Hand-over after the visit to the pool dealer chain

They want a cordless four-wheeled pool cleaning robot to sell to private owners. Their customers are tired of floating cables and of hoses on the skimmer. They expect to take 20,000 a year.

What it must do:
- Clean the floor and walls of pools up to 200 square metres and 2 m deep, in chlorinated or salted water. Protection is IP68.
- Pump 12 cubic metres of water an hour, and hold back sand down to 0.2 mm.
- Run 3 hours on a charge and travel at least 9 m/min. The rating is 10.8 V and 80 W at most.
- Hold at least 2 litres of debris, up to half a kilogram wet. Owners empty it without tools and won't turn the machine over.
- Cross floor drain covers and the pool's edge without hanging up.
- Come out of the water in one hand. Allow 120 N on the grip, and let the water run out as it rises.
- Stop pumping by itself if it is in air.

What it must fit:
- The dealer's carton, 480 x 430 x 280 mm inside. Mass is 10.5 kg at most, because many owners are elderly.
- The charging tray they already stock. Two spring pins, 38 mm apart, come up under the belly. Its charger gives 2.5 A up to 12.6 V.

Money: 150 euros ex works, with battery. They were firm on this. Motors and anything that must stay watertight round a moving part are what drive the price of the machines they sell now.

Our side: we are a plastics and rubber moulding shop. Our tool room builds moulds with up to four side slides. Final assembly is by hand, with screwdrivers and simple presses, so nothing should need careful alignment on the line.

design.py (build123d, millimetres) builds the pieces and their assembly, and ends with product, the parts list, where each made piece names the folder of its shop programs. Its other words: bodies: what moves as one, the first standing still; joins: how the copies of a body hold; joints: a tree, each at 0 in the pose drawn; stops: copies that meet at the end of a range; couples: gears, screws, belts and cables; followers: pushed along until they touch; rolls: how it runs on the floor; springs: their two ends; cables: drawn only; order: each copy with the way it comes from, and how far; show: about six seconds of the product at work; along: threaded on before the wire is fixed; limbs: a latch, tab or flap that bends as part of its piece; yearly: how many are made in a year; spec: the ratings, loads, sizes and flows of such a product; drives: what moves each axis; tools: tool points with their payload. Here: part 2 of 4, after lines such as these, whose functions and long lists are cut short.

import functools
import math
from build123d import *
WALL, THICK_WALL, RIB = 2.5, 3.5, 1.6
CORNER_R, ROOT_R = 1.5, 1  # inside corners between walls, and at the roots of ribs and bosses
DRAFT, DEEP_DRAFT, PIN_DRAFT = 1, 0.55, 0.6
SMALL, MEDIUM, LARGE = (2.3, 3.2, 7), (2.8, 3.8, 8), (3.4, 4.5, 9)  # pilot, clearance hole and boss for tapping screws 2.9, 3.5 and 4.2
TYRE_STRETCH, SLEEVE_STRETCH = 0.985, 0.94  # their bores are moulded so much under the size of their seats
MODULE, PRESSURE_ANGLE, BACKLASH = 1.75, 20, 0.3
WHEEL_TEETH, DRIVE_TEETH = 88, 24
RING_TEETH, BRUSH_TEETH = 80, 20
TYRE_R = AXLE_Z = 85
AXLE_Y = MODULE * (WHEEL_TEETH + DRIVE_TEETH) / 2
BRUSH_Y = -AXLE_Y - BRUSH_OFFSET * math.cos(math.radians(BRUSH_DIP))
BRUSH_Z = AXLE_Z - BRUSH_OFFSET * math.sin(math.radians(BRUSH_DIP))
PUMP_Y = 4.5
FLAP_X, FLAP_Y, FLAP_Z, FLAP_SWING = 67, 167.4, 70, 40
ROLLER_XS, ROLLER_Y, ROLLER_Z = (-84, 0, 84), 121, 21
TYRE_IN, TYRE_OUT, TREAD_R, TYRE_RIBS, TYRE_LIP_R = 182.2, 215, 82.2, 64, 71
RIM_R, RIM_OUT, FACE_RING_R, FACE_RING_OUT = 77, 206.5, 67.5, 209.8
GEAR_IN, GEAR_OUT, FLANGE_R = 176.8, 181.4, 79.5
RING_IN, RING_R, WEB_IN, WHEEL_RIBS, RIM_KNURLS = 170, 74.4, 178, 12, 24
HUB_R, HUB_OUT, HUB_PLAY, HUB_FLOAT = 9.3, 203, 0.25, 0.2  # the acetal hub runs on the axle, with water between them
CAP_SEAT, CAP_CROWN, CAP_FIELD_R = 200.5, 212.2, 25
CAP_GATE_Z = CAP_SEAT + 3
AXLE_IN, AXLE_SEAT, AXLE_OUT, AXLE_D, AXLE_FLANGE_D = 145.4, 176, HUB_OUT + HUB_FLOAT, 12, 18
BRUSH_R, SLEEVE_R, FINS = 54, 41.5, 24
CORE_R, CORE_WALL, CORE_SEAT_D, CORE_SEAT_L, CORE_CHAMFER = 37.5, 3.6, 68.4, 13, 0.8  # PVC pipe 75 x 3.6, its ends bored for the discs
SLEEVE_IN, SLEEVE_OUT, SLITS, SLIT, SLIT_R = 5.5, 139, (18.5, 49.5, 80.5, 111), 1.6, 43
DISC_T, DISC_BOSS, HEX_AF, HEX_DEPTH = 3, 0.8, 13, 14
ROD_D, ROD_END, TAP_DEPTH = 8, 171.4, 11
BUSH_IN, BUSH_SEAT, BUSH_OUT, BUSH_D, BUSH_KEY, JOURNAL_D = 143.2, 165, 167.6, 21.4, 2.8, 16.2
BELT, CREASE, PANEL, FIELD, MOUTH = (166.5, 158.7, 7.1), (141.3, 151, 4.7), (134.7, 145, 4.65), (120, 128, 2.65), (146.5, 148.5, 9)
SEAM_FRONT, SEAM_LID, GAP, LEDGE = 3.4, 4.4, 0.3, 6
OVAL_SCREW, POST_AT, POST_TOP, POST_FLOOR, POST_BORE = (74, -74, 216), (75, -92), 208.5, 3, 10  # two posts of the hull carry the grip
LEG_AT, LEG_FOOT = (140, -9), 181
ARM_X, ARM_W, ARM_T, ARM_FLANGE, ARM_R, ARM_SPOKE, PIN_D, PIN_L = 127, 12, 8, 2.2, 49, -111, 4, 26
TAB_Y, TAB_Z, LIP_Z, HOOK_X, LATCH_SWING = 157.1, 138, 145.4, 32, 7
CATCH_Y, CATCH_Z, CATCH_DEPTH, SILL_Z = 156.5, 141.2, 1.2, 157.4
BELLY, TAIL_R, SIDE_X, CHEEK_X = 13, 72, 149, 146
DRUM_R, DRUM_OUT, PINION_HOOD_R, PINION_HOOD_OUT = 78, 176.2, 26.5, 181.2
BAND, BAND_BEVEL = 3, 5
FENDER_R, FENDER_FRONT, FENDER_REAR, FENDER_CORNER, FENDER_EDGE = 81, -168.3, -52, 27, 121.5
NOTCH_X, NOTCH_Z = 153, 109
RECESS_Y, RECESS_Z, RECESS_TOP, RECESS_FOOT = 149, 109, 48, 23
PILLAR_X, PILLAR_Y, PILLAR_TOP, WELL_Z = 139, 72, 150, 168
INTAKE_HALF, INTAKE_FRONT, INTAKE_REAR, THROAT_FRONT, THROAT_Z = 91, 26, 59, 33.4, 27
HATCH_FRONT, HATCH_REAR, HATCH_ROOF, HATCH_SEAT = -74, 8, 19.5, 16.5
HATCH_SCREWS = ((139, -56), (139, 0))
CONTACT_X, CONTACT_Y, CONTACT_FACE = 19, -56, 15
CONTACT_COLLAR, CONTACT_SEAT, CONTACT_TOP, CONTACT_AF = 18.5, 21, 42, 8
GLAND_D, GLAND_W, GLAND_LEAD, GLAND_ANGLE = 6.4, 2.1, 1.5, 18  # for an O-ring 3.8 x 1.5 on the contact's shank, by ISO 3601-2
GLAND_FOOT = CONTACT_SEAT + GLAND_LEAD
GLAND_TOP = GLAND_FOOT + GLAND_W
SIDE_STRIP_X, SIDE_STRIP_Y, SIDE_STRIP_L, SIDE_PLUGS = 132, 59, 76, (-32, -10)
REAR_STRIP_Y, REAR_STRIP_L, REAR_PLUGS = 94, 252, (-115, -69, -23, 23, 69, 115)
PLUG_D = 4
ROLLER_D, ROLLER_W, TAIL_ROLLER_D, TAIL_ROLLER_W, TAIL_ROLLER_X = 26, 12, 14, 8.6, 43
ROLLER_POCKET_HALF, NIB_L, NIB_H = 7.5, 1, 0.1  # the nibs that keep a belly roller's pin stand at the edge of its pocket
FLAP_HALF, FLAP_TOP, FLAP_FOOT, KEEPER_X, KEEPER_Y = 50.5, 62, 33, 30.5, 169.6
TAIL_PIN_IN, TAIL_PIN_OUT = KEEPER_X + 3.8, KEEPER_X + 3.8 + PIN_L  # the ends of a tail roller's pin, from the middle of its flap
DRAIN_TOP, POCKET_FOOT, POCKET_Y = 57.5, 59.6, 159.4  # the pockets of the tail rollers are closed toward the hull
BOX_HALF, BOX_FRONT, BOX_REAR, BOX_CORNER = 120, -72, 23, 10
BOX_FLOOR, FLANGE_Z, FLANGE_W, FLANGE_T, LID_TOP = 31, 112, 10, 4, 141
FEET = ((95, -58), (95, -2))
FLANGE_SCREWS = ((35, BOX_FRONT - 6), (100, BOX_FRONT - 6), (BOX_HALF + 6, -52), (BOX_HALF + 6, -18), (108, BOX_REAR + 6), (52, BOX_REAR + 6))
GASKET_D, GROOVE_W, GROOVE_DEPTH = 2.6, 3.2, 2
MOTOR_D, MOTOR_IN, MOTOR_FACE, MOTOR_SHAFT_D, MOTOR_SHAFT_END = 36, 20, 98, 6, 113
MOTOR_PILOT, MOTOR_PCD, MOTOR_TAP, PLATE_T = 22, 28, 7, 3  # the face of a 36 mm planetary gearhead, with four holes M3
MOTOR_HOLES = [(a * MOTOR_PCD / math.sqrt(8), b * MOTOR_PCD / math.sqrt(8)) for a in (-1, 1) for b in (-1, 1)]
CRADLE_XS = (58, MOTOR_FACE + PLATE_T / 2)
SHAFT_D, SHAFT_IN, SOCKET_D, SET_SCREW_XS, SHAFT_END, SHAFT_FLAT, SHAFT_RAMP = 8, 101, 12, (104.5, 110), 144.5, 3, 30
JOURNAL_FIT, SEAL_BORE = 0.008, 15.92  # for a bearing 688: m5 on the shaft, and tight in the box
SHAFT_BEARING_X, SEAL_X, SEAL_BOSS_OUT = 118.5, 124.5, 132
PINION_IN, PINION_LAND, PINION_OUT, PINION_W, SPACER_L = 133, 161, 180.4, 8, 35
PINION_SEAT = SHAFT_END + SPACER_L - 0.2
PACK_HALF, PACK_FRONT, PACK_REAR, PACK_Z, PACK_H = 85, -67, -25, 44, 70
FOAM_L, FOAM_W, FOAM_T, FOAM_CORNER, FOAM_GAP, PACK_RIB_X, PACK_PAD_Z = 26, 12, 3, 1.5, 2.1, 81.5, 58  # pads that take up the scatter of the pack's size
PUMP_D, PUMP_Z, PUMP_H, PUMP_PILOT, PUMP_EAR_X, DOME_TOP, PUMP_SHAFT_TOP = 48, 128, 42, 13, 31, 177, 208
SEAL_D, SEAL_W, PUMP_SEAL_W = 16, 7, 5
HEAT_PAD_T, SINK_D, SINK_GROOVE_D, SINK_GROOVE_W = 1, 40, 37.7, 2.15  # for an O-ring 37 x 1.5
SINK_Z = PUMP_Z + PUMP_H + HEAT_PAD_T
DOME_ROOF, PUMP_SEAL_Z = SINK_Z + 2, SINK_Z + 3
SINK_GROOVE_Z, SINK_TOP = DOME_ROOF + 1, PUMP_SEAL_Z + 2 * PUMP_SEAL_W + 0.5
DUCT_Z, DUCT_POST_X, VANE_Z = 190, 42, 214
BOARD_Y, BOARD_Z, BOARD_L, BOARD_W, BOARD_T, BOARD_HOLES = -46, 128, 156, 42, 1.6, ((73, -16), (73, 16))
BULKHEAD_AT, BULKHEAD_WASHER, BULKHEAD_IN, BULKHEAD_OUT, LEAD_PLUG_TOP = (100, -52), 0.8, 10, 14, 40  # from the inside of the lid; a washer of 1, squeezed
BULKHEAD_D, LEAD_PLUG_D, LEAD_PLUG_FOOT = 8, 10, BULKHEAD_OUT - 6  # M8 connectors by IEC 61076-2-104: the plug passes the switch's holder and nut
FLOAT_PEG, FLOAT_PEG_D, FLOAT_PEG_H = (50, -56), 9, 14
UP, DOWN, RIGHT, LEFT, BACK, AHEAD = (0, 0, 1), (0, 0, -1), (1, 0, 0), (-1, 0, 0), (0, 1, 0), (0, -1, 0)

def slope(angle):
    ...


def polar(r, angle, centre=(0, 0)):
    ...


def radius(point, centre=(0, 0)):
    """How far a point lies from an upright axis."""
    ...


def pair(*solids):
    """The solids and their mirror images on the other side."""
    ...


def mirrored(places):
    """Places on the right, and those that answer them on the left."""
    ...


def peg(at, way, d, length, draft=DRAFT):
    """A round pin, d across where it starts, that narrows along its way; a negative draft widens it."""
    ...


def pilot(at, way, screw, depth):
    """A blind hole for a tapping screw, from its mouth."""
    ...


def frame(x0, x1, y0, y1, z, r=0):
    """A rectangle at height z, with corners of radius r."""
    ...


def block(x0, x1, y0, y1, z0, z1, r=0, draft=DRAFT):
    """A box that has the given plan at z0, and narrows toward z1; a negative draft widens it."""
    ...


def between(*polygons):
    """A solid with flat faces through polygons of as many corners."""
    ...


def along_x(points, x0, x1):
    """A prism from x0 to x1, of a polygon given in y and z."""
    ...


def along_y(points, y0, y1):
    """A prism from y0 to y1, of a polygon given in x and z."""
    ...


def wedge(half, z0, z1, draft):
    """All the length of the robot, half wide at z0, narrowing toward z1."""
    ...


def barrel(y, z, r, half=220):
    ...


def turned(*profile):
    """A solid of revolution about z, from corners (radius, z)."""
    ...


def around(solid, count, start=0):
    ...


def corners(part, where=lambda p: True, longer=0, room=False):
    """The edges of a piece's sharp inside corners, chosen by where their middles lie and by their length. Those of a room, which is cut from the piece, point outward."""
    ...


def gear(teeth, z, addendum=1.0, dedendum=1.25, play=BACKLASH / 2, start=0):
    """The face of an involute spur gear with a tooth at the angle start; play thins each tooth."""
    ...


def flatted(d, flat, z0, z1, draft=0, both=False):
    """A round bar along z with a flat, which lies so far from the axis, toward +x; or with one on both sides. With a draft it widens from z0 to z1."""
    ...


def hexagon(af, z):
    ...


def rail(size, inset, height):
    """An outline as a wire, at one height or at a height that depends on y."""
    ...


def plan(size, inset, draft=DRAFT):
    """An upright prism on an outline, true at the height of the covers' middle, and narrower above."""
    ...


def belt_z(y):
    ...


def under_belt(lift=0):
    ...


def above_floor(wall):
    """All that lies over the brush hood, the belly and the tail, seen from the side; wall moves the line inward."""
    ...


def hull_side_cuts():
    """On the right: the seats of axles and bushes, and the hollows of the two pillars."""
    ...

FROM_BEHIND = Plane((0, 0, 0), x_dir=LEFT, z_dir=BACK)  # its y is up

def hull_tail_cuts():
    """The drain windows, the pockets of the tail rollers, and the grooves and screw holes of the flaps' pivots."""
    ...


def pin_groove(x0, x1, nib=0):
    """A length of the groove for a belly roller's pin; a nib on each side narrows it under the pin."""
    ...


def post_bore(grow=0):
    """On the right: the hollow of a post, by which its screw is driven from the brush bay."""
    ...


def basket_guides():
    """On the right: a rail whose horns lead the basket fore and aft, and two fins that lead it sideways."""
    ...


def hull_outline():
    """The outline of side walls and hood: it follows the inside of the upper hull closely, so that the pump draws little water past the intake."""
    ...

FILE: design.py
def make_lower_hull():
    roof, inner = HATCH_ROOF + THICK_WALL, TAIL_ROLLER_X - TAIL_ROLLER_W / 2 - 0.4
    with BuildPart() as room:
        add(above_floor(THICK_WALL))
        add(wedge(CHEEK_X + 1.3, 215, 5, DEEP_DRAFT), mode=Mode.INTERSECT)
        add(block(-150, 150, HATCH_FRONT - 2, HATCH_REAR + 3.2, BELLY, roof), mode=Mode.SUBTRACT)
        # Pillars for the upper hull, bosses for the bottom cover, cups for the box's feet
        for y in (-PILLAR_Y, PILLAR_Y):
            add(pair(block(PILLAR_X - 7.3, 152, y - 7.6, y + 7.6, BELLY, PILLAR_TOP, 2, DEEP_DRAFT), peg((PILLAR_X, y, WELL_Z - WALL), DOWN, MEDIUM[2], 17, -DRAFT)), mode=Mode.SUBTRACT)
        fillet(corners(room.part, lambda p: p.Z < PILLAR_TOP + 1 and -200 < p.Y < AXLE_Y + TAIL_R - 3, room=True), CORNER_R)
        add(pair(*(peg((x, y, roof + 10), DOWN, MEDIUM[2], 11, -DRAFT) for x, y in HATCH_SCREWS),
                 *(Pos(x, y) * turned((4.3, roof - 1), (6.3, roof - 1), (6.1, roof + 2.5), (4.6, roof + 2.5)) for x, y in FEET)), mode=Mode.SUBTRACT)
        add(pair(block(AXLE_IN - 0.6, 152, AXLE_Y - 9.5, AXLE_Y + 9.5, BELLY, AXLE_Z + 9, draft=DEEP_DRAFT)), mode=Mode.SUBTRACT)  # pads under the rear axles' washers
        # The throat of the intake, the guides of the basket, and the hoods of the rollers
        add(Solid.make_loft([frame(-x, x, y0, y1, z, 2) for x, y0, y1, z in (
            (INTAKE_HALF + 3, INTAKE_FRONT - 3.5, INTAKE_REAR + 3, BELLY), (INTAKE_HALF + 0.5, THROAT_FRONT - 3.5, INTAKE_REAR + 2.4, THROAT_Z))], ruled=True), mode=Mode.SUBTRACT)
        add(pair(*basket_guides()), mode=Mode.SUBTRACT)
        for x in ROLLER_XS:
            add([block(x - 10.2, x + 10.2, ROLLER_Y - 17.8, ROLLER_Y + 17.8, BELLY, ROLLER_Z + 17, 3), block(x - 16, x + 16, ROLLER_Y - 4.7, ROLLER_Y + 4.7, BELLY, ROLLER_Z + 4.5, 1)], mode=Mode.SUBTRACT)
        fillet(corners(room.part, lambda p: abs(p.X) < PILLAR_X - 5 and p.Y > HATCH_REAR + 5 and p.Z < ROLLER_Z + 10, room=True), ROOT_R)
        # Bosses and hoods behind the pivots of the drain flaps
        for x, k in ((x, k) for x in (-FLAP_X, FLAP_X) for k in (-1, 1)):
            add([block(x + k * KEEPER_X - 3.5, x + k * KEEPER_X + 3.5, 160.5, 172, FLAP_Z - 5, FLAP_Z + 3.4, 1),
                 block(*sorted((x + k * KEEPER_X, x + k * (inner + 0.6))), FLAP_Y - 4.4, 172, FLAP_Z - 5, FLAP_Z + 4.4),
                 block(*sorted((x + k * (FLAP_HALF + 1), x + k * (TAIL_PIN_OUT + 2.4))), FLAP_Y - 4.4, 172, FLAP_Z - 8, FLAP_Z + 4.4),
                 block(*sorted((x + k * (inner - 2.4), x + k * (FLAP_HALF + 2.9))), POCKET_Y - 2.4, 172, DRAIN_TOP - 10, FLAP_Z + TAIL_ROLLER_D / 2 + 3, draft=DEEP_DRAFT),
                 block(*sorted((x + k * (KEEPER_X - 6.6), x + k * inner)), POCKET_Y - 0.8, 172, DRAIN_TOP - 1, FLAP_Z - 2, draft=DEEP_DRAFT)], mode=Mode.SUBTRACT)
    with BuildPart() as drums:  # the lower halves of the drums and of the pinion's hood, on the right
        add([peg((SIDE_X, y, AXLE_Z), RIGHT, 2 * DRUM_R, DRUM_OUT - SIDE_X, DEEP_DRAFT) for y in (-AXLE_Y, AXLE_Y)])
        add(peg((SIDE_X, 0, AXLE_Z), RIGHT, 2 * PINION_HOOD_R, PINION_HOOD_OUT - SIDE_X, DEEP_DRAFT))
        # A foot rounds them into the side wall, above the belly.
        walled = drums.part + block(SIDE_X - 1, SIDE_X, -200, 200, -10, 200, draft=0)
        add(walled.fillet(ROOT_R, corners(walled)) & block(SIDE_X, DRUM_OUT, -AXLE_Y, AXLE_Y, BELLY + 3, AXLE_Z, draft=0))
        bores = [peg((SIDE_X, y, AXLE_Z), RIGHT, 2 * (r - 3), 40, -DEEP_DRAFT) for y, r in ((-AXLE_Y, DRUM_R), (0, PINION_HOOD_R), (AXLE_Y, DRUM_R))]
        add([bore.fillet(CORNER_R, bore.edges().sort_by(Axis.X)[:1]) for bore in bores], mode=Mode.SUBTRACT)
        add([peg((DRUM_OUT, y, AXLE_Z), RIGHT, 2 * FLANGE_R + 2, 10, -DRAFT) for y in (-AXLE_Y, AXLE_Y)], mode=Mode.SUBTRACT)
        add(along_y([(SIDE_X, AXLE_Z), (SIDE_X + 40, AXLE_Z - 0.4), (SIDE_X + 40, 200), (SIDE_X, 200)], -200, 200), mode=Mode.SUBTRACT)
    with BuildPart() as hull:
        extrude(hull_outline(), amount=SIDE_X, both=True)
        add(under_belt(-THICK_WALL - 0.1), mode=Mode.INTERSECT)
        add([room.part, wedge(CHEEK_X + 0.3, 0, 205, DEEP_DRAFT) - above_floor(0)], mode=Mode.SUBTRACT)
        # Two posts rise from the brush hood; the front panel's bosses stand in their cups.
        add(pair(peg((*POST_AT, POST_TOP + 2), DOWN, POST_BORE + 2 * WALL, POST_TOP - BRUSH_Z, -DEEP_DRAFT) & above_floor(THICK_WALL / 2)))
        fillet(corners(hull.part, lambda p: p.Y < -PILLAR_Y, 30), ROOT_R)  # under the hood, and round the posts
        fillet(corners(hull.part, lambda p: p.Y > PILLAR_Y and abs(p.X) > AXLE_IN and math.hypot(p.Y - AXLE_Y, p.Z - AXLE_Z) > TAIL_R - 1 and p.Z < AXLE_Z, 20), ROOT_R)  # beside the tail
        add(pair(post_bore(), Pos(*POST_AT, POST_TOP) * turned((0, -4), (LARGE[1] / 2, -4), (LARGE[1] / 2, 0), (LARGE[2] / 2 + 0.3, 0), (LARGE[2] / 2 + 1.4, 2), (0, 2))), mode=Mode.SUBTRACT)
        outside = [drums.part, *(peg((SIDE_X, y, z), RIGHT, BUSH_D + 5.6, BUSH_SEAT - SIDE_X) for y, z in ((BRUSH_Y, BRUSH_Z), (0, AXLE_Z)))]
        gusset = between([(-1.2, 0, 0), (1.2, 0, 0), (1.2, 26, 0), (-1.2, 26, 0)], [(-0.9, 0, 22), (0.9, 0, 22), (0.9, 9, 22), (-0.9, 9, 22)])
        for y in (-AXLE_Y, AXLE_Y):
            outside += [peg((SIDE_X, y, AXLE_Z), RIGHT, 19.6, AXLE_SEAT - SIDE_X, DEEP_DRAFT), *(Plane((SIDE_X, y, AXLE_Z), z_dir=RIGHT) * g for g in around(gusset, 4, 45))]
        outside += [along_y([(SIDE_X, BELLY), (NOTCH_X, BELLY + 0.1), (NOTCH_X, BELLY + 2.4), (SIDE_X, BELLY + 2.5)], y0, y1) for y0, y1 in ((-60, -45), (-22, 56))]
        outside.append(between(*([(x, y, z) for y, z in ((-166 + k, 107 + k), (-163.5 - k, 107 + k), (-158 - k, 123 - k), (-160.5 + k, 123 - k))] for x, k in ((SIDE_X, 0), (NOTCH_X + 3, 0.1)))))  # it screens the gears
        add(pair(*outside))
        bosses = ((BRUSH_Y, BRUSH_Z, BUSH_D), (0, AXLE_Z, BUSH_D), (-AXLE_Y, AXLE_Z, 27), (AXLE_Y, AXLE_Z, 27))
        fillet(corners(hull.part, lambda p: abs(abs(p.X) - SIDE_X) < 0.1 and any(math.hypot(p.Y - y, p.Z - z) < reach for y, z, reach in bosses)), ROOT_R)
        # Flat seats for the keepers of the flaps
        add([FROM_BEHIND * block(*sorted((x + k * (KEEPER_X - 4), x + k * (inner + 0.5))), FLAP_Z - 4.6, FLAP_Z + 4.2, KEEPER_Y, 166, draft=-DRAFT) for x in (-FLAP_X, FLAP_X) for k in (-1, 1)])
        add([*pair(*hull_side_cuts()), *hull_tail_cuts()], mode=Mode.SUBTRACT)
        fillet(corners(hull.part, lambda p: abs(abs(p.X) - PILLAR_X + 4) < 1, 100), CORNER_R)  # in the pillars
        # From below: intake, bay of the bottom cover, window for the contacts, roller pockets, holes
        add(between(*([(-x, y0, z), (x, y0, z), (x, y1, z), (-x, y1, z)] for x, y0, y1, z in (
            (INTAKE_HALF, INTAKE_FRONT, INTAKE_REAR, BELLY), (INTAKE_HALF - 2.5, THROAT_FRONT, INTAKE_REAR - 0.3, THROAT_Z)))), mode=Mode.SUBTRACT)
        add([block(-CHEEK_X + 0.3, CHEEK_X - 0.3, HATCH_FRONT - GAP, HATCH_REAR + GAP, BELLY - 1, HATCH_ROOF, 1.3),
             block(-CONTACT_X - 14, CONTACT_X + 14, CONTACT_Y - 11, CONTACT_Y + 13, BELLY, roof + 1, 3)], mode=Mode.SUBTRACT)
        add([block(x - ROLLER_POCKET_HALF, x + ROLLER_POCKET_HALF, ROLLER_Y - 15.2, ROLLER_Y + 15.2, BELLY - 1, ROLLER_Z + 14.5, 2) for x in ROLLER_XS], mode=Mode.SUBTRACT)
        fillet(corners(hull.part, lambda p: abs(p.X) < CHEEK_X and round(p.Z, 2) in (HATCH_ROOF, ROLLER_Z + 14.5)), ROOT_R)
        # Each end of a pin snaps past two short nibs into its groove.
        nib, end = ROLLER_POCKET_HALF + NIB_L, PIN_L / 2 + 0.3
        for x in ROLLER_XS:
            add([pin_groove(x - end, x - nib), pin_groove(x - nib, x + nib, NIB_H), pin_groove(x + nib, x + end)], mode=Mode.SUBTRACT)
        holes = [pilot((PILLAR_X, y, WELL_Z - WALL), DOWN, MEDIUM, 14.5) for y in (-PILLAR_Y, PILLAR_Y)]
        holes += [pilot((x, y, HATCH_ROOF), UP, MEDIUM, 11) for x, y in HATCH_SCREWS] + [peg((x, y, HATCH_ROOF - 1), UP, MEDIUM[1], 6, 0) for x, y in FEET]
        plugs = [(SIDE_STRIP_X, SIDE_STRIP_Y + y) for y in SIDE_PLUGS] + [(x, REAR_STRIP_Y) for x in REAR_PLUGS if x > 0]
        add(pair(*holes, *(peg((x, y, BELLY - 1), UP, PLUG_D, 5, 0) for x, y in plugs)), mode=Mode.SUBTRACT)
        add(Pos(0, (HATCH_REAR + INTAKE_FRONT) / 2, BELLY) * turned((2, 0), (5.5, 0), (5, 0.6), (2.4, 0.6)), mode=Mode.SUBTRACT)  # a ring-shaped groove
        add(block(-5, 5, HATCH_REAR, HATCH_REAR + GAP + 0.6, BELLY, BELLY + 3), mode=Mode.SUBTRACT)  # room for the stub of the bottom cover's gate
        add(block(-0.6, 0.6, INTAKE_REAR - 1, REAR_STRIP_Y - 5, BELLY, BELLY + 0.4, draft=20), mode=Mode.SUBTRACT)  # a seam along the middle
    return hull.part


def recess(wall):
    """The hollow in the tail that the latch hangs in, and that a hand lifts by."""
    def section(y, grow, lean):
        top, foot, z = RECESS_TOP + grow + wall * 1.1, RECESS_FOOT + grow * 0.4 + wall * 0.6, RECESS_Z - grow * 0.7 - wall
        outline = Face(Wire.make_polygon([(-foot, y, z), (foot, y, z), (top + 8, y - lean, 178), (-top - 8, y - lean, 178)]))
        return outline.fillet_2d(8 + grow * 0.5 + wall, outline.vertices().group_by(Axis.Z)[0]).outer_wire()
    return Solid.make_loft([section(RECESS_Y + 0.6 - wall, 0, 1), section(176, 13, 0)], ruled=True)


def tail(wall):
    """The slope from the seam of the hulls up to the band under the lid."""
    a, b, n = BELT
    half, foot = SIDE_X + 3 - wall, AXLE_Y + TAIL_R - wall
    tops = [(x, b * (1 - abs(x / a) ** n) ** (1 / n) + 1.5 - wall) for x in (half * k / 6 for k in range(-6, 7))]
    return Solid.make_loft([Wire.make_polygon([(x, foot + 0.15, AXLE_Z - 1), (x, y, 152), (x, 110, 152), (x, 110, AXLE_Z - 1)]) for x, y in tops])


def upper_form(wall):
    """The upper hull as one solid; with a wall, the room inside it."""
    end = DRUM_OUT + 1 + 2 * wall
    with BuildPart() as form:
        if wall:
            add(Solid.make_loft([rail(BELT, wall - 4, 80), rail(BELT, wall - 2.4, 190)], ruled=True))
        else:
            add(Solid.make_loft([rail(BELT, -BAND - 1.1, 80), rail(BELT, -BAND, lambda y: belt_z(y) - BAND_BEVEL), rail(BELT, 0, lambda y: belt_z(y) + 1), rail(BELT, 0, 195)], ruled=True))
        add(under_belt(-THICK_WALL + (WALL - wall) / 2 if wall else 0), mode=Mode.INTERSECT)
        add(barrel(-AXLE_Y, AXLE_Z, FENDER_R - wall) & block(-DRUM_OUT - 2 + 2 * wall, DRUM_OUT + 2 - 2 * wall, FENDER_FRONT + wall - 0.4, FENDER_REAR - wall, 80, 170, FENDER_CORNER - wall, DEEP_DRAFT))
        drums = barrel(AXLE_Y, AXLE_Z, DRUM_R - wall, end) - wedge(CHEEK_X + 0.3 + wall, 175, 0, DEEP_DRAFT)
        add([drums, tail(wall), barrel(-AXLE_Y, AXLE_Z, DRUM_R - wall, end), barrel(0, AXLE_Z, PINION_HOOD_R - wall, end + 6)])
    return form.part


def make_upper_hull():
    with BuildPart() as room:
        add(upper_form(WALL))
        add(plan(MOUTH, 0, DEEP_DRAFT))
        add(recess(WALL), mode=Mode.SUBTRACT)
        for y in (-PILLAR_Y, PILLAR_Y):  # wells for its four screws
            add(pair(peg((PILLAR_X, y, WELL_Z - WALL), UP, 13, 30, -DRAFT), block(PILLAR_X, SIDE_X + 2, y - 6, y + 6, belt_z(y) - 2.2, 200, draft=-DRAFT)), mode=Mode.SUBTRACT)
        x, y = LEG_AT  # sockets for the front cover's legs
        add(pair(peg((x, y, LEG_FOOT - WALL), UP, 11.6, 15, -DRAFT), block(x, SIDE_X + 2, y - 5, y + 5, belt_z(y) - 2.8, 200, draft=-DRAFT)), mode=Mode.SUBTRACT)
    with BuildPart() as ends:  # what is trimmed off the drums, and off the pinion's hood where the wheels pass
        add(block(-200, 200, -200, 200, AXLE_Z - 1, 200, draft=0))
        add(wedge(DRUM_OUT, AXLE_Z - 2, 210, DEEP_DRAFT), mode=Mode.SUBTRACT)
        add(block(-PINION_HOOD_OUT, PINION_HOOD_OUT, -17, 17, AXLE_Z - 2, 130, draft=DEEP_DRAFT), mode=Mode.SUBTRACT)
    with BuildPart() as hull:
        add(upper_form(0))
        # A lip on the rim places the covers.
        add((plan(BELT, 5.4 + 0.7, DRAFT) - plan(BELT, 7.2 - 0.7, -DRAFT) - under_belt(-1) - block(-14, 14, -170, -140, 150, 170, draft=0)) & under_belt(2))
        split(bisect_by=Plane.XY.offset(AXLE_Z), keep=Keep.TOP)
        add(room.part, mode=Mode.SUBTRACT)
        add([ends.part, recess(0)], mode=Mode.SUBTRACT)
        # Round corners under the rim, round the recess and beside the tail; then where the band meets drums and fender
        fillet(corners(hull.part, lambda p: abs(belt_z(p.Y) - THICK_WALL - p.Z) < 0.1 or p.Y > AXLE_Y and (abs(p.X) < RECESS_TOP and p.Z < CATCH_Z + 10 or abs(p.X) < SIDE_X and p.Z < CATCH_Z)), ROOT_R)
        fillet(corners(hull.part, lambda p: abs(p.X) > BELT[0] + 2 and p.Y > FENDER_REAR - 10 or abs(p.X) < CHEEK_X and p.Y < -BELT[1] + 8 and p.Z < PILLAR_TOP), ROOT_R)
        add([block(-CHEEK_X + 0.6, CHEEK_X - 0.6, -190, -150, AXLE_Z - 1, NOTCH_Z + 1, draft=DEEP_DRAFT), block(-NOTCH_X, NOTCH_X, -190, -150, FENDER_EDGE, NOTCH_Z, draft=-DEEP_DRAFT)], mode=Mode.SUBTRACT)
        # Two nubs for the latch, and a sill that shuts the recess off under the lid's edge
        add(pair(FROM_BEHIND * block(HOOK_X - 6, HOOK_X + 6, CATCH_Z, CATCH_Z + 3, RECESS_Y - 1, CATCH_Y, draft=DEEP_DRAFT)))
        add(FROM_BEHIND * block(-RECESS_TOP - 10, RECESS_TOP + 10, SILL_Z - WALL, SILL_Z, RECESS_Y - 2, CATCH_Y) & recess(WALL / 2))
        for y in (-PILLAR_Y, PILLAR_Y):
            add(pair(peg((PILLAR_X, y, WELL_Z), UP, 8, 25, -DRAFT), peg((PILLAR_X, y, WELL_Z + 1), DOWN, MEDIUM[1], 5, 0)), mode=Mode.SUBTRACT)
        add(pair(peg((*LEG_AT, LEG_FOOT), UP, 7.8, 6, -8)), mode=Mode.SUBTRACT)
    return hull.part


def contact_well(grow, z, depth):
    """The recess in the bottom cover that holds the charging contacts."""
    with BuildPart() as well:
        with BuildSketch(Plane((0, CONTACT_Y, z))) as shape:
            Polygon((-31, -8), (31, -8), (31, 11), (26, 11), (14, 5), (-14, 5), (-26, 11), (-31, 11), align=None)
            fillet(shape.vertices(), 2.5)
            offset(amount=grow - 1)
        extrude(amount=depth)
    return well.part


def screw_seat(x, y, grow, z0, z1, draft=DRAFT):
    return block(x - 5 - grow, CHEEK_X + 7, y - 5.2 - grow, y + 5.2 + grow, z0, z1, 5 + grow, draft)


def make_bottom_cover():
    half, top = CHEEK_X - 0.7, BELLY + 2.2
    with BuildPart() as room:
        add(block(-half + 2, half - 2, HATCH_FRONT + 2, HATCH_REAR - 2, HATCH_ROOF + 1, top, 1))
        add(pair(*(screw_seat(x, y, 2, BELLY, HATCH_ROOF + 2) for x, y in HATCH_SCREWS), block(half - 9, half + 2, -42, -18, BELLY, HATCH_ROOF + 2, 2),
                 block(113.5, 122.5, -44, HATCH_REAR, BELLY, top + 1.5)), mode=Mode.SUBTRACT)
        add(contact_well(2, BELLY, 5), mode=Mode.SUBTRACT)
    with BuildPart() as cover:
        add(block(-half, half, HATCH_FRONT, HATCH_REAR, BELLY, HATCH_ROOF, 1))
        chamfer(cover.edges().group_by(Axis.Z)[-1], 0.7)  # it clears the round corner of its bay
        add(room.part, mode=Mode.SUBTRACT)
        add(pair(*(screw_seat(x, y, 0, BELLY - 1, HATCH_SEAT) for x, y in HATCH_SCREWS), block(half - 7, half + 4, -40, -20, BELLY - 1, HATCH_ROOF + 1, 1),
                 block(116, 120, -42, HATCH_REAR + 2, BELLY - 1, BELLY + 1.5)), mode=Mode.SUBTRACT)
        add(contact_well(0, BELLY, 3), mode=Mode.SUBTRACT)
        # A rib on each side of the middle screw, and a tab in each notch
        add(pair(block(5.5, 7, CONTACT_Y - 8, CONTACT_Y + 5, BELLY + 3.5, BELLY + 1), block(half - 8, half - 1.2, -38.5, -21.5, HATCH_ROOF, HATCH_ROOF - 1.8),
                 block(half - 3, half - 1.2, -38.5, -21.5, HATCH_ROOF, BELLY + 1)))
        holes = [(x, y, MEDIUM[1]) for x, y in mirrored(HATCH_SCREWS)] + [(0, CONTACT_Y, SMALL[1]), (-CONTACT_X, CONTACT_Y, 7.6), (CONTACT_X, CONTACT_Y, 7.6)]
        add([peg((x, y, BELLY), UP, d, 8, 0) for x, y, d in holes], mode=Mode.SUBTRACT)
    return cover.part

def make_drain_flap():
    """About its pivots, shut. It lies on the tail, and its two ears hold the pins of the tail rollers."""
    y, z = AXLE_Y - FLAP_Y, AXLE_Z - FLAP_Z
    top, foot, ear = FLAP_TOP - FLAP_Z, FLAP_FOOT - FLAP_Z, TAIL_ROLLER_X + TAIL_ROLLER_W / 2 + 0.3
    face = lambda x0, x1, z0, z1, draft: FROM_BEHIND * block(x0, x1, z0, z1, -25, 12, draft=draft)
    with BuildPart() as flap:
        add(barrel(y, z, TAIL_R + 2.4) & face(-FLAP_HALF, FLAP_HALF, foot, top, DEEP_DRAFT))
        pads = [face(x - 6.5, x + 6.5, foot + 2, top - 1.2, 2) for x in (-28.5, -9.5, 9.5, 28.5)] + pair(face(37.5, FLAP_HALF - 1, foot + 2, top - 2, 2))
        add([p & barrel(y, z, TAIL_R + 4.4) for p in pads])
        add(barrel(y, z, TAIL_R + 0.1), mode=Mode.SUBTRACT)
        # The heel of each ear lands on the hull when the flap is wide open.
        add(pair(along_x([(-3.8, 2), (-3.8, -3), (-2.3, -6), (-1.8, -12), (2.6, -11.8), (4, -3), (4, 2), (2, 4), (-2, 4)], 0, 60) & FROM_BEHIND * block(-FLAP_HALF, 0.05 - ear, -20, 20, -4.2, 5)))
        add(pair(peg((ear - 1, 0, 0), RIGHT, PIN_D - 0.06, 5, -DEEP_DRAFT)), mode=Mode.SUBTRACT)  # the pins are pressed in from outside
    return flap.part


def make_pivot_keeper():
    """About its screw; it lies over the end of a pivot."""
    with BuildPart() as keeper:
        with BuildSketch():
            with Locations((2, 0)):
                RectangleRounded(11.6, 7.6, 2)
            Circle(SMALL[1] / 2, mode=Mode.SUBTRACT)
        extrude(amount=1.6)
    return keeper.part


def roller(d, width, cored):
    with BuildPart() as wheel:
        with BuildSketch(Plane.XZ) as half:
            r, w, bore = d / 2, width / 2, PIN_D / 2 + 0.1
            Polygon((bore, 0), (bore + 0.1, -w), (r - 0.3, -w), (r, 0), (r - 0.3, w), (bore + 0.1, w), align=None)
            fillet(half.vertices().group_by(Axis.X)[2], w * 0.6)
            for k in (-1, 1) if cored else ():
                Polygon(*((u, k * v) for u, v in ((bore + 2.3, w), (bore + 2.5, 1.2), (r - 3.4, 1.2), (r - 3.2, w))[::k]), align=None, mode=Mode.SUBTRACT)
        revolve(axis=Axis.Z)
    return wheel.part


def make_belly_roller():
    return roller(ROLLER_D, ROLLER_W, True)


def make_tail_roller():
    return roller(TAIL_ROLLER_D, TAIL_ROLLER_W, False)


def strip(length, plugs, blades):
    """A rubber blade along x, in so many lengths, with plugs that button through the belly at z = 0."""
    with BuildPart() as blade:
        with BuildSketch(Plane.YZ):
            Polygon((-4.5, 0), (-4.5, -2), (-1.2, -2), (-0.6, 2 - BELLY), (0.6, 2 - BELLY), (1.2, -2), (4.5, -2), (4.5, 0), align=None)
        extrude(amount=length / 2, both=True)
        add([block(x - 0.7, x + 0.7, -3, 3, -2.5, -BELLY, draft=0) for x in (length * (k / blades - 0.5) for k in range(1, blades))], mode=Mode.SUBTRACT)
        r = PLUG_D / 2
        add([Pos(x, 0, 0) * turned((0, 0), (r, 0), (r, THICK_WALL), (r + 0.7, THICK_WALL), (r + 0.7, THICK_WALL + 0.7), (1, THICK_WALL + 3.5), (0, THICK_WALL + 3.5)) for x in plugs])
    return blade.part


def make_side_strip():
    return strip(SIDE_STRIP_L, SIDE_PLUGS, 2)


def make_rear_strip():
    return strip(REAR_STRIP_L, REAR_PLUGS, 6)


# Wheels and brush: each stands about z, which is the distance from the robot's middle plane

def stub_r(z):
    """The radius of the axle where the wheel runs on it; it has the draft of the hub's bore."""
    return AXLE_D / 2 + 0.15 - (z - WEB_IN) * slope(DEEP_DRAFT)


def make_wheel():
    web, bead = WEB_IN + THICK_WALL, CAP_SEAT + 4
    bore = lambda z: stub_r(z) + HUB_PLAY / 2
    with BuildPart() as wheel:
        with BuildSketch(Plane.XZ):
            Polygon((bore(WEB_IN) + 0.5, WEB_IN), (RING_R - 8, WEB_IN), (RING_R - 8, RING_IN), (RING_R - 0.1, RING_IN), (RING_R, GEAR_OUT), (FLANGE_R, GEAR_OUT), (FLANGE_R, TYRE_IN),
                    (RIM_R, TYRE_IN), (RIM_R - 0.25, RIM_OUT - 1), (RIM_R - 0.8, RIM_OUT), (RIM_R - 2.6, RIM_OUT), (RIM_R - 2.9, web),
                    (FACE_RING_R + 3, web), (FACE_RING_R + 2.7, FACE_RING_OUT), (FACE_RING_R + 0.3, FACE_RING_OUT), (FACE_RING_R - 0.25, bead + 1.2), (FACE_RING_R - 0.25, bead + 0.6),
                    (FACE_RING_R + 0.2, bead), (FACE_RING_R - 0.05, web), (HUB_R + 0.3, web), (HUB_R, HUB_OUT), (bore(HUB_OUT), HUB_OUT), (bore(WEB_IN + 0.5), WEB_IN + 0.5), align=None)
        revolve(axis=Axis.Z)
        # Outer teeth for the drive pinion, inner teeth for the brush
        extrude(gear(WHEEL_TEETH, GEAR_IN, start=180 / WHEEL_TEETH) - Pos(0, 0, GEAR_IN) * Face(Wire.make_circle(RING_R - 1)), amount=GEAR_OUT - GEAR_IN, dir=UP)
        extrude(gear(RING_TEETH, RING_IN, 1.25, 0.85, -BACKLASH / 2), amount=WEB_IN - RING_IN, dir=UP, mode=Mode.SUBTRACT)
        for r, start in ((HUB_R - 1, 0), (2 * HUB_R, 360 / WHEEL_RIBS)):  # every second rib reaches the hub
            add(around(block(r, FACE_RING_R + 1, -1.3, 1.3, web - 1, CAP_SEAT, draft=DEEP_DRAFT), WHEEL_RIBS // 2, start))
        add(around(block(FACE_RING_R + 2, RIM_R - 1.5, -1.1, 1.1, web - 0.2, RIM_OUT - 1.5, draft=DEEP_DRAFT), WHEEL_RIBS, 180 / WHEEL_RIBS))
        fillet(corners(wheel.part, lambda p: web - 0.1 < p.Z < CAP_SEAT - 1 and radius(p) < FACE_RING_R + 1), CORNER_R)
        fillet(corners(wheel.part, lambda p: web - 0.1 < p.Z < CAP_SEAT - 1 and FACE_RING_R + 1 < radius(p) < RIM_R - 2), ROOT_R)
        knurl = between(*([(RIM_R - 1, -w, z), (RIM_R + high, -0.3, z), (RIM_R + high, 0.3, z), (RIM_R - 1, w, z)] for z, w, high in ((TYRE_IN - 0.2, 1.6, 0.9), (RIM_OUT - 5, 1.3, 0.6), (RIM_OUT - 2, 1.1, -0.5))))
        add(around(knurl, RIM_KNURLS, 180 / RIM_KNURLS))  # ribs that bite into the tyre
        add(around(peg((48, 0, WEB_IN - 1), UP, 12, 5), WHEEL_RIBS // 2, 180 / WHEEL_RIBS), mode=Mode.SUBTRACT)  # to flood and drain it
    return wheel.part


def make_tyre():
    def tread(z, shrink):
        pitch = 360 / TYRE_RIBS
        return [polar(r - shrink, (k + f) * pitch) + (z,) for k in range(TYRE_RIBS) for r, f in ((TREAD_R, -0.29), (TYRE_R, -0.22), (TYRE_R, 0.22), (TREAD_R, 0.29))]
    with BuildPart() as tyre:
        extrude(Face(Wire.make_polygon(tread(TYRE_IN, 0))), amount=TYRE_OUT - TYRE_IN, dir=UP)
        with BuildSketch(Plane.XZ):
            Polygon((0, TYRE_IN), (RIM_R * TYRE_STRETCH, TYRE_IN), (RIM_R * TYRE_STRETCH - 0.25, RIM_OUT), (TYRE_LIP_R, RIM_OUT), (TYRE_LIP_R, FACE_RING_OUT + 0.3), (RIM_R, TYRE_OUT), (0, TYRE_OUT), align=None)
        revolve(axis=Axis.Z, mode=Mode.SUBTRACT)
    return tyre.part


def make_hub_cap():
    r, bead, edge = FACE_RING_R - 0.5, CAP_SEAT + 4, FACE_RING_OUT - 0.3
    def dome(lift, reach):
        """A shallow dome over the cap's face, so far above it."""
        crown = (r * r / (CAP_CROWN - edge) + CAP_CROWN - edge) / 2
        return Pos(0, 0, CAP_CROWN + lift - crown) * Rot(0, 90, 0) * Solid.make_sphere(crown) & reach
    field = block(-r + 4, CAP_FIELD_R + 9, -CAP_FIELD_R, CAP_FIELD_R, CAP_SEAT + 1, 220, CAP_FIELD_R - 1, 2)
    with BuildPart() as cap:
        add(dome(0, turned((0, CAP_SEAT), (r - 0.2, CAP_SEAT), (r + 0.6, bead - 1.4), (r + 0.6, bead - 0.5), (r + 0.1, bead + 0.25), (r, edge - 1.2), (r - 2, edge + 0.8), (0, 220))))
        add(dome(1.2, field))
        add(dome(-WALL, peg((0, 0, CAP_SEAT - 1), UP, 2 * r - 4, 20)), mode=Mode.SUBTRACT)
        fillet(corners(cap.part, lambda p: bead + 1 < p.Z < edge - 1), CORNER_R)
        # A flat on the bead keeps the stub of the gate off the wheel
        add(along_y([(r + 0.1, CAP_SEAT), (r + 0.15, CAP_GATE_Z), (r + 0.12, bead + 1), (r + 1, bead + 1), (r + 1, CAP_SEAT)], -20, 20), mode=Mode.SUBTRACT)
    return cap.part


def axle_profile():
    """Corners (radius, z) of the axle's outside, from its inner end."""
    r = lambda z: AXLE_D / 2 + 0.03 + (z - AXLE_IN + 3) * slope(DEEP_DRAFT)
    face = WEB_IN - HUB_FLOAT
    return [(r(AXLE_IN) - 0.5, AXLE_IN), (r(AXLE_IN + 0.5), AXLE_IN + 0.5), (r(AXLE_SEAT), AXLE_SEAT), (AXLE_FLANGE_D / 2, AXLE_SEAT), (AXLE_FLANGE_D / 2, face),
            (stub_r(face), face), (stub_r(AXLE_OUT - 0.5), AXLE_OUT - 0.5), (stub_r(AXLE_OUT) - 0.5, AXLE_OUT)]


def tapped(d, pitch, z, way, depth=TAP_DEPTH):
    """A blind hole along z: the thread at its major diameter, and the tap drill four pitches further."""
    core, end = (d - pitch) / 2, z + way * (depth + 4 * pitch)
    return turned((0, z), (d / 2 + 0.2, z), (d / 2, z + way * 0.2), (d / 2, z + way * depth), (core, z + way * depth), (core, end), (0, end + way * core / slope(70)))


def make_axle():
    with BuildPart() as axle:
        with BuildSketch(Plane.XZ):
            Polygon((0, AXLE_IN), *axle_profile(), (0, AXLE_OUT), align=None)
        revolve(axis=Axis.Z)
        add([tapped(5, 0.8, AXLE_IN, 1), tapped(5, 0.8, AXLE_OUT, -1)], mode=Mode.SUBTRACT)
    return axle.part


def journal(z0, z1, grow=0):
    """The journal of a pinion, which has the draft of its bush."""
    return peg((0, 0, z1), DOWN, JOURNAL_D + grow + 2 * (z1 - BUSH_OUT) * slope(DEEP_DRAFT), z1 - z0, DEEP_DRAFT)


def make_bush():
    """Its key keeps it from turning, and the pinion keeps it in."""
    with BuildPart() as bush:
        add(peg((0, 0, BUSH_SEAT), DOWN, BUSH_D + 0.06, BUSH_SEAT - BUSH_IN, DEEP_DRAFT))
        chamfer(bush.edges().sort_by(Axis.Z)[0], 0.5)
        add([peg((0, 0, BUSH_SEAT), UP, 25, BUSH_OUT - BUSH_SEAT), block(BUSH_D / 2 - 1, 12.2, -BUSH_KEY / 2, BUSH_KEY / 2, BUSH_SEAT, BUSH_SEAT - BUSH_KEY)])
        add(journal(BUSH_IN - 1, BUSH_OUT + 1, 0.3), mode=Mode.SUBTRACT)
        chamfer(bush.edges().group_by(Axis.Z)[-1].sort_by(SortBy.RADIUS)[0], 0.5)
    return bush.part


def make_drive_pinion():
    """It floats: the drive shaft's flats carry its inner end, a short land in the bush its outer end, and it may lean by a degree between them."""
    face, floor = PINION_OUT - PINION_W, SHAFT_END + 0.5
    with BuildPart() as pinion:
        extrude(gear(DRIVE_TEETH, face), amount=PINION_OUT - face, dir=UP)
        add(turned((JOURNAL_D / 2, face), (16.4, face), (16.3, PINION_OUT - THICK_WALL), (JOURNAL_D / 2, PINION_OUT - THICK_WALL)), mode=Mode.SUBTRACT)
        add([journal(PINION_LAND, PINION_OUT - 0.5), peg((0, 0, PINION_LAND), DOWN, JOURNAL_D - 1.6, PINION_LAND - PINION_IN, DEEP_DRAFT)])
        add(around(block(7, 12.4, -1, 1, PINION_OUT - 1, BUSH_OUT + 0.5), 4, 45))  # four ribs reach to the bush
        add([peg((0, 0, floor), UP, SHAFT_D + 0.4, 40, -DEEP_DRAFT), peg((0, 0, PINION_SEAT), UP, 13.6, 2, -DRAFT)], mode=Mode.SUBTRACT)
        add([flatted(SHAFT_D + 0.1, SHAFT_FLAT + 0.05, floor, PINION_IN, DRAFT, both=True), peg((0, 0, PINION_IN), UP, SHAFT_D + 1.4, 0.5, 45)], mode=Mode.SUBTRACT)
    return pinion.part


def make_brush_pinion():
    shoulder, face = SLEEVE_OUT + DISC_T + DISC_BOSS, BUSH_OUT + 0.4
    with BuildPart() as pinion:
        extrude(gear(BRUSH_TEETH, face + 1), amount=7.5, dir=UP)
        add([peg((0, 0, face + 1), DOWN, 24, 1), journal(shoulder, face)])
        add(between(hexagon(HEX_AF - 0.2, shoulder), hexagon(HEX_AF - 0.43, shoulder - HEX_DEPTH + 2), hexagon(HEX_AF - 1.4, shoulder - HEX_DEPTH + 1)))
        add([peg((0, 0, ROD_END - 0.4), UP, 25, 8, -DRAFT), peg((0, 0, ROD_END), DOWN, ROD_D + 0.25, 45, -DEEP_DRAFT)], mode=Mode.SUBTRACT)
    return pinion.part


def make_brush_sleeve():
    with BuildPart() as sleeve:
        add(turned((CORE_R * SLEEVE_STRETCH, SLEEVE_IN), (SLEEVE_R, SLEEVE_IN), (SLEEVE_R, SLEEVE_OUT), (CORE_R * SLEEVE_STRETCH, SLEEVE_OUT)))
        fin = Solid.extrude(Face(Wire.make_polygon([(r, w, SLEEVE_IN) for r, w in ((SLEEVE_R - 1, -1), (BRUSH_R, -0.6), (BRUSH_R, 0.6), (SLEEVE_R - 1, 1))])), (0, 0, SLEEVE_OUT - SLEEVE_IN))
        add(around(fin.cut(*(block(SLIT_R, BRUSH_R + 1, -2, 2, z - SLIT / 2, z + SLIT / 2, draft=0) for z in SLITS)), FINS, 180 / FINS))
    return sleeve.part


def make_brush_core():
    with BuildPart() as core:
        with BuildSketch(Plane.XY.offset(SLEEVE_IN)):
            Circle(CORE_R)
            Circle(CORE_R - CORE_WALL, mode=Mode.SUBTRACT)
        extrude(amount=SLEEVE_OUT - SLEEVE_IN)
        for z, way in ((SLEEVE_IN, UP), (SLEEVE_OUT, DOWN)):
            add([peg((0, 0, z), way, CORE_SEAT_D, CORE_SEAT_L, 0), peg((0, 0, z), way, CORE_SEAT_D + 2 * CORE_CHAMFER, CORE_CHAMFER, 45)], mode=Mode.SUBTRACT)
    return core.part


def make_brush_disc():
    """It plugs the core at z = 0, from above."""
    r, top = CORE_SEAT_D / 2 - 0.03, DISC_T + DISC_BOSS
    floor = top - HEX_DEPTH
    with BuildPart() as disc:
        with BuildSketch(Plane.XZ):
            Polygon((ROD_D / 2 + 0.15, floor - WALL), (9.6, floor - WALL), (9.9, 0), (r - 2.3, 0), (r - 2.1, -12), (r - 0.7, -12), (r - 0.17, -11), (r, 0),
                    (SLEEVE_R, 0), (SLEEVE_R - 0.1, DISC_T - 0.6), (SLEEVE_R - 0.7, DISC_T), (11.5, DISC_T), (11, top), (ROD_D / 2 + 0.15, top), align=None)
        revolve(axis=Axis.Z)
        add(around(block(9, r - 1, -0.9, 0.9, 0.5, -10), 6, 30))
        fillet(corners(disc.part, lambda p: -9 < p.Z < 0.1 and radius(p) < r - 1), ROOT_R)
        fillet(corners(disc.part, lambda p: radius(p) > r - 1), CORE_CHAMFER)
        add([between(hexagon(HEX_AF, top), hexagon(HEX_AF - 0.27, floor)), *around(peg((21, 0, -1), UP, 9, 5, 0), 6)], mode=Mode.SUBTRACT)
    return disc.part


def make_brush_rod():
    with BuildPart() as rod:
        Cylinder(ROD_D / 2, 2 * ROD_END)
        chamfer(rod.edges().filter_by(GeomType.CIRCLE), 0.5)
        add([tapped(4, 0.7, k * ROD_END, -k) for k in (-1, 1)], mode=Mode.SUBTRACT)
    return rod.part


def make_centre_support():
    """The thrust ring between the halves of the brush."""
    with BuildPart() as ring:
        with BuildSketch():
            Circle(9.5)
            Circle(ROD_D / 2 + 0.1, mode=Mode.SUBTRACT)
        extrude(amount=SLEEVE_IN - DISC_T - DISC_BOSS - 0.2, both=True)
    return ring.part



def box_block(grow, z0, z1, draft=DRAFT):
    """A drafted block on the plan of the box, so much larger at z0."""
    return block(-BOX_HALF - grow, BOX_HALF + grow, BOX_FRONT - grow, BOX_REAR + grow, z0, z1, BOX_CORNER + grow, draft)


def gasket_line(grow, z):
    """What the gasket encloses: the box, and a bulge round the pump motor."""
    with BuildSketch(Plane.XY.offset(z)) as area:
        with Locations((0, (BOX_FRONT + BOX_REAR) / 2)):
            RectangleRounded(2 * (BOX_HALF + 0.5 + grow), BOX_REAR - BOX_FRONT + 1 + 2 * grow, BOX_CORNER + 0.5 + grow)
        with Locations((0, PUMP_Y)):
            Circle(PUMP_D / 2 + 4 + grow)
        fillet(area.vertices().filter_by(lambda v: abs(v.X) < PUMP_D and abs(v.Y - BOX_REAR - 0.5 - grow) < 0.01), 10 - grow)
    return area.sketch


def seal_bore():
    """On the right: the seat of bearing and lip seal, with a lead-in, and the hole that the drive shaft passes."""
    r = SEAL_BORE / 2
    return Plane((0, 0, AXLE_Z), z_dir=RIGHT) * turned((0, BOX_HALF - 6), (6.75, BOX_HALF - 6), (6.85, SHAFT_BEARING_X), (r, SHAFT_BEARING_X), (r, SEAL_BOSS_OUT - 0.5), (r + 0.5, SEAL_BOSS_OUT), (0, SEAL_BOSS_OUT))


def make_motor_box():
    floor, under, r = BOX_FLOOR + THICK_WALL, FLANGE_Z - FLANGE_T, MOTOR_D / 2
    rib = lambda x0, x1, y0, y1, z: block(x0, x1, y0, y1, floor - 1, z, draft=DEEP_DRAFT)
    rim = lambda grow, z: frame(-BOX_HALF - grow, BOX_HALF + grow, BOX_FRONT - grow, BOX_REAR + grow, z, BOX_CORNER + grow)
    end, rear = PACK_HALF + FOAM_GAP - 0.2, PACK_REAR + FOAM_GAP - 0.2
    with BuildPart() as ribs:  # on the right: two cradles for a gearmotor, a stop for its plate, the pocket of the pack
        add([rib(x - 1.45, x + 1.45, y, BOX_REAR, AXLE_Z - 4) for x, y in zip(CRADLE_XS, (rear + 1, PACK_REAR))])
        add(rib(MOTOR_FACE + 1, BOX_HALF, -1.4, 1.4, AXLE_Z - 12.5))
        add([rib(MOTOR_IN + 4, CRADLE_XS[1], rear, rear + 2.6, PACK_Z + 22), rib(end, end + 2.6, BOX_FRONT, rear + 2, PACK_Z + 22)])
        add([rib(x - 1, x + 1, BOX_FRONT, rear + 1, PACK_Z) for x in (38, 70)])
    with BuildPart() as box:
        add([box_block(0, FLANGE_Z, BOX_FLOOR), Solid.make_loft([rim(-1, under - 0.3), rim(FLANGE_W - 0.1, under), rim(FLANGE_W, FLANGE_Z)], ruled=True)])
        fillet(corners(box.part), CORNER_R)
        fillet(box.edges().group_by(Axis.Z)[0], THICK_WALL + CORNER_R)
        add(peg((0, PUMP_Y, FLANGE_Z), DOWN, PUMP_D + 15, FLANGE_T - 0.1))
        add(pair(peg((BOX_HALF - 2, 0, AXLE_Z), RIGHT, SEAL_D + 6, SEAL_BOSS_OUT - BOX_HALF + 2)))
        for x, y in mirrored(FLANGE_SCREWS):  # each insert has a boss, and a gusset under it
            way = Vector(math.copysign(1, x), 0) if abs(x) > BOX_HALF else Vector(0, math.copysign(1, y))
            gusset = between([(-8, -1.1, 0), (2, -1.1, 0), (2, 1.1, 0), (-8, 1.1, 0)], [(-8, -0.8, -20), (-5.5, -0.8, -20), (-5.5, 0.8, -20), (-8, 0.8, -20)])
            add([peg((x, y, under + 1), DOWN, 7.7, 7), Plane((x, y, under + 0.5), x_dir=way, z_dir=UP) * gusset])
        add(pair(*(peg((x, y, HATCH_ROOF + THICK_WALL), UP, MEDIUM[2], 9, -DRAFT) for x, y in FEET), peg((CONTACT_X, CONTACT_Y, CONTACT_SEAT - 2), UP, 12.2, 13, -DRAFT)))
        add(peg((0, CONTACT_Y, BELLY + 5), UP, SMALL[2], 14, -DRAFT))
        fillet(corners(box.part, lambda p: p.Z < under - 1, 20), CORNER_R)  # the roots of feet and bosses
        add(box_block(-THICK_WALL, FLANGE_Z, floor), mode=Mode.SUBTRACT)
        fillet(corners(box.part, lambda p: abs(p.Z - floor) < 0.1), CORNER_R)
        add(pair(ribs.part & box_block(-2, FLANGE_Z, floor - 1)))
        fillet(corners(box.part, lambda p: floor - 0.1 < p.Z < PACK_Z - 0.1) + corners(box.part, lambda p: PACK_Z < p.Z < AXLE_Z, 3), ROOT_R)
        add(pair(peg((CRADLE_XS[0] - 3, 0, AXLE_Z), RIGHT, MOTOR_D, 6, 0), block(MOTOR_FACE - 2, MOTOR_FACE + PLATE_T + 0.2, -r - 0.1, r + 0.1, AXLE_Z - r, AXLE_Z, draft=-DEEP_DRAFT)), mode=Mode.SUBTRACT)
        add(pair(*(peg((x, y, floor - 1), UP, MEDIUM[2], 3.5) for x, y in FEET)))
        extrude(gasket_line(GROOVE_W / 2, FLANGE_Z) - gasket_line(-GROOVE_W / 2, FLANGE_Z), amount=GROOVE_DEPTH, dir=DOWN, mode=Mode.SUBTRACT)
        add([peg((x, y, FLANGE_Z), DOWN, 4.04, 7.5, PIN_DRAFT) for x, y in mirrored(FLANGE_SCREWS)], mode=Mode.SUBTRACT)
        add(pair(seal_bore(), *(pilot((x, y, HATCH_ROOF + THICK_WALL), UP, MEDIUM, 11) for x, y in FEET)), mode=Mode.SUBTRACT)
        # The gland of each contact's O-ring has a lead-in that is wider than the ring.
        gland = turned((0, CONTACT_SEAT), (GLAND_D / 2 + GLAND_LEAD * slope(GLAND_ANGLE), CONTACT_SEAT), (GLAND_D / 2, GLAND_FOOT), (GLAND_D / 2, GLAND_TOP), (0, GLAND_TOP))
        add(pair(peg((CONTACT_X, CONTACT_Y, CONTACT_SEAT), UP, 4.4, 15, PIN_DRAFT), Pos(CONTACT_X, CONTACT_Y) * gland), mode=Mode.SUBTRACT)
        # A hexagonal pocket keeps each contact from turning.
        add(pair(Pos(CONTACT_X, CONTACT_Y) * between(hexagon(CONTACT_AF + 0.15, CONTACT_SEAT), hexagon(CONTACT_AF + 0.25, CONTACT_SEAT - 2))), mode=Mode.SUBTRACT)
        add(pilot((0, CONTACT_Y, BELLY + 5), UP, SMALL, 13), mode=Mode.SUBTRACT)
    return box.part


def make_box_lid():
    roof, top, pump = LID_TOP - THICK_WALL, FLANGE_Z + FLANGE_T, (0, PUMP_Y)
    hanging = lambda x0, x1, y0, y1, z: block(x0, x1, y0, y1, roof + 1, z, draft=DEEP_DRAFT)
    dome, post, depth = PUMP_D / 2 + 4.3, SMALL[2] / 2, 10
    shoulder = dome - (DOME_TOP - FLANGE_Z) * slope(DEEP_DRAFT)
    with BuildPart() as lid:
        add([box_block(FLANGE_W, FLANGE_Z, top), peg((*pump, FLANGE_Z), UP, PUMP_D + 15, FLANGE_T), box_block(0, FLANGE_Z, LID_TOP)])
        fillet(lid.edges().group_by(Axis.Z)[-1], THICK_WALL + CORNER_R)
        add(Pos(*pump) * turned((0, FLANGE_Z), (dome, FLANGE_Z), (shoulder, DOME_TOP - 2), (shoulder - 2, DOME_TOP), (0, DOME_TOP)))
        fillet(corners(lid.part), CORNER_R)
        # Posts for the duct, bosses for the pump motor's ears, and two hollow pegs that place the float
        add(pair(Pos(DUCT_POST_X, PUMP_Y) * turned((0, LID_TOP - 1), (post + 2.5, LID_TOP - 1), (post + 1.3, DUCT_Z - depth - 4), (post + 0.3, DUCT_Z - depth), (post, DUCT_Z), (0, DUCT_Z))))
        add(pair(peg((PUMP_EAR_X, PUMP_Y, LID_TOP - 1), UP, SMALL[2], 9), peg((*FLOAT_PEG, LID_TOP), UP, FLOAT_PEG_D, FLOAT_PEG_H) - peg((*FLOAT_PEG, LID_TOP), UP, FLOAT_PEG_D - 4, FLOAT_PEG_H, -DRAFT)))
        add([box_block(-THICK_WALL, FLANGE_Z, roof), peg((*pump, FLANGE_Z), UP, PUMP_D + 2.6, DOME_ROOF - FLANGE_Z, DEEP_DRAFT)], mode=Mode.SUBTRACT)
        fillet(corners(lid.part, lambda p: abs(p.Z - roof) < 0.1), CORNER_R)
        fillet(corners(lid.part, lambda p: abs(p.Z - DOME_ROOF) < 0.1), 0.6)  # it clears the rim of the heat sink
        add(pair(peg((DUCT_POST_X, PUMP_Y, roof - 1), UP, SMALL[2], DUCT_Z - depth - 3 - roof, 1.2), pilot((DUCT_POST_X, PUMP_Y, DUCT_Z), DOWN, SMALL, depth)), mode=Mode.SUBTRACT)
        # Ribs that hold the gearmotors and the pack down, and the bosses of the board
        add(pair(hanging(CRADLE_XS[0] - 1.2, CRADLE_XS[0] + 1.2, -9, 9, AXLE_Z + 15) - barrel(0, AXLE_Z, MOTOR_D / 2),
                 hanging(CRADLE_XS[1] - 1.2, CRADLE_XS[1] + 1.2, -15.5, 15.5, AXLE_Z + MOTOR_D / 2), hanging(PACK_RIB_X - 1.4, PACK_RIB_X + 1.4, PACK_FRONT + 4, PACK_REAR - 4, PACK_Z + PACK_H + FOAM_GAP)))
        add(pair(*(peg((x, BOARD_Y + y, BOARD_Z + BOARD_T), UP, SMALL[2] - 0.5, roof - BOARD_Z, -DRAFT) for x, y in BOARD_HOLES)))
        fillet(corners(lid.part, lambda p: abs(p.Z - roof) < 0.1) + corners(lid.part, lambda p: abs(p.Z - LID_TOP) < 0.1, 30), ROOT_R)
        # Two fingers reach behind each motor plate. With the lid off, the motor slides inward out of its drive shaft.
        plate = block(MOTOR_FACE - 0.1, MOTOR_FACE + 5, -20, 20, AXLE_Z + MOTOR_D / 2, AXLE_Z + 10, draft=-4)
        add(pair(*(hanging(MOTOR_FACE - 5, CRADLE_XS[1], y - 1.2, y + 1.2, AXLE_Z + 14.5) - plate for y in (-13.5, 13.5))))
        add(pair(*(pilot((x, BOARD_Y + y, BOARD_Z + BOARD_T), UP, SMALL, 9) for x, y in BOARD_HOLES), pilot((PUMP_EAR_X, PUMP_Y, roof), UP, SMALL, 9),
                 peg((*BULKHEAD_AT, roof - 1), UP, BULKHEAD_D + 0.2, 6, 0), *(peg((x, y, FLANGE_Z), UP, 3.3, FLANGE_T, -DRAFT) for x, y in FLANGE_SCREWS)), mode=Mode.SUBTRACT)
        r = SINK_D / 2  # the seat of the heat sink's O-ring, with a lead-in
        add(Pos(*pump) * turned((0, DOME_ROOF), (r + 0.4, DOME_ROOF), (r + 0.03, DOME_ROOF + 0.8), (r - 0.01, DOME_TOP), (0, DOME_TOP)), mode=Mode.SUBTRACT)
    return lid.part


def sink_profile():
    """Corners (radius, z) of the heat sink's outside, from its top, without the groove."""
    boss, r = SEAL_D / 2 + 2.5, SINK_D / 2 - 0.1
    return [(boss - 0.5, SINK_TOP), (boss, SINK_TOP - 0.5), (boss, DOME_TOP), (r - 0.3, DOME_TOP), (r, DOME_TOP - 0.3), (r, DOME_ROOF), (PUMP_D / 2, DOME_ROOF), (PUMP_D / 2, SINK_Z)]


def make_heat_sink():
    """It closes the dome, centres the pump motor in its two seals, and takes the motor's heat to the water: at 2 W/K, 15 W are 8 K."""
    bore, seat = PUMP_PILOT / 2 + 0.025, SEAL_D / 2
    with BuildPart() as sink:
        with BuildSketch(Plane.XZ):
            Polygon((bore, SINK_Z), (bore, PUMP_SEAL_Z), (seat, PUMP_SEAL_Z), (seat, SINK_TOP - 0.5), (seat + 0.5, SINK_TOP), *sink_profile(), align=None)
            with Locations((SINK_GROOVE_D / 2, SINK_GROOVE_Z)):
                Rectangle(2, SINK_GROOVE_W, align=Align.MIN, mode=Mode.SUBTRACT)
        revolve(axis=Axis.Z)
    return sink.part


def make_pack_pad():
    with BuildPart() as pad:
        with BuildSketch():
            RectangleRounded(FOAM_L, FOAM_W, FOAM_CORNER)
        extrude(amount=FOAM_T)
    return pad.part


def make_gasket():
    line = gasket_line(0, FLANGE_Z - GROOVE_DEPTH / 2).wire()
    with BuildPart() as cord:
        with BuildSketch(Plane(line @ 0, z_dir=line % 0)):
            Circle(GASKET_D / 2)
        sweep(path=line)
    return cord.part


def make_motor_plate():
    """It is screwed to the face of a gearmotor, and its square takes the torque in the cradle."""
    with BuildPart() as plate:
        with BuildSketch():
            RectangleRounded(MOTOR_D, MOTOR_D, 2)
            Circle(MOTOR_PILOT / 2 + 0.1, mode=Mode.SUBTRACT)
            with Locations(*MOTOR_HOLES):
                Circle(1.6, mode=Mode.SUBTRACT)
        extrude(amount=PLATE_T)
    return plate.part


def drive_shaft_profile():
    """Corners (radius, z) of the drive shaft's outside, from its socket."""
    r, socket = (SHAFT_D + JOURNAL_FIT) / 2, SOCKET_D / 2
    return [(socket - 0.4, SHAFT_IN), (socket, SHAFT_IN + 0.4), (socket, SHAFT_BEARING_X - 1.2), (5, SHAFT_BEARING_X - 1.2), (5, SHAFT_BEARING_X), (r, SHAFT_BEARING_X), (r, SHAFT_END - 0.5), (r - 0.5, SHAFT_END)]


def make_drive_shaft():
    """About z, the distance from the middle plane. Its socket takes the gearmotor's shaft."""
    r, bore, end = SHAFT_D / 2, MOTOR_SHAFT_D / 2 + 0.01, MOTOR_SHAFT_END + 1
    with BuildPart() as shaft:
        with BuildSketch(Plane.XZ):
            Polygon((0, end), (bore, end), (bore, SHAFT_IN + 0.4), (bore + 0.4, SHAFT_IN), *drive_shaft_profile(), (0, SHAFT_END), align=None)
        revolve(axis=Axis.Z)
        # The flats end in ramps, up which the seal's lip slides.
        foot = PINION_IN - 0.5
        add(pair(along_y([(SHAFT_FLAT, SHAFT_END), (SHAFT_FLAT, foot), (SHAFT_FLAT + 2, foot - 2 / slope(SHAFT_RAMP)), (SHAFT_FLAT + 2, SHAFT_END)], -r, r)), mode=Mode.SUBTRACT)
        add([*(peg((0, 0, z), RIGHT, 3, SOCKET_D, 0) for z in SET_SCREW_XS), tapped(4, 0.7, SHAFT_END, -1)], mode=Mode.SUBTRACT)
    return shaft.part
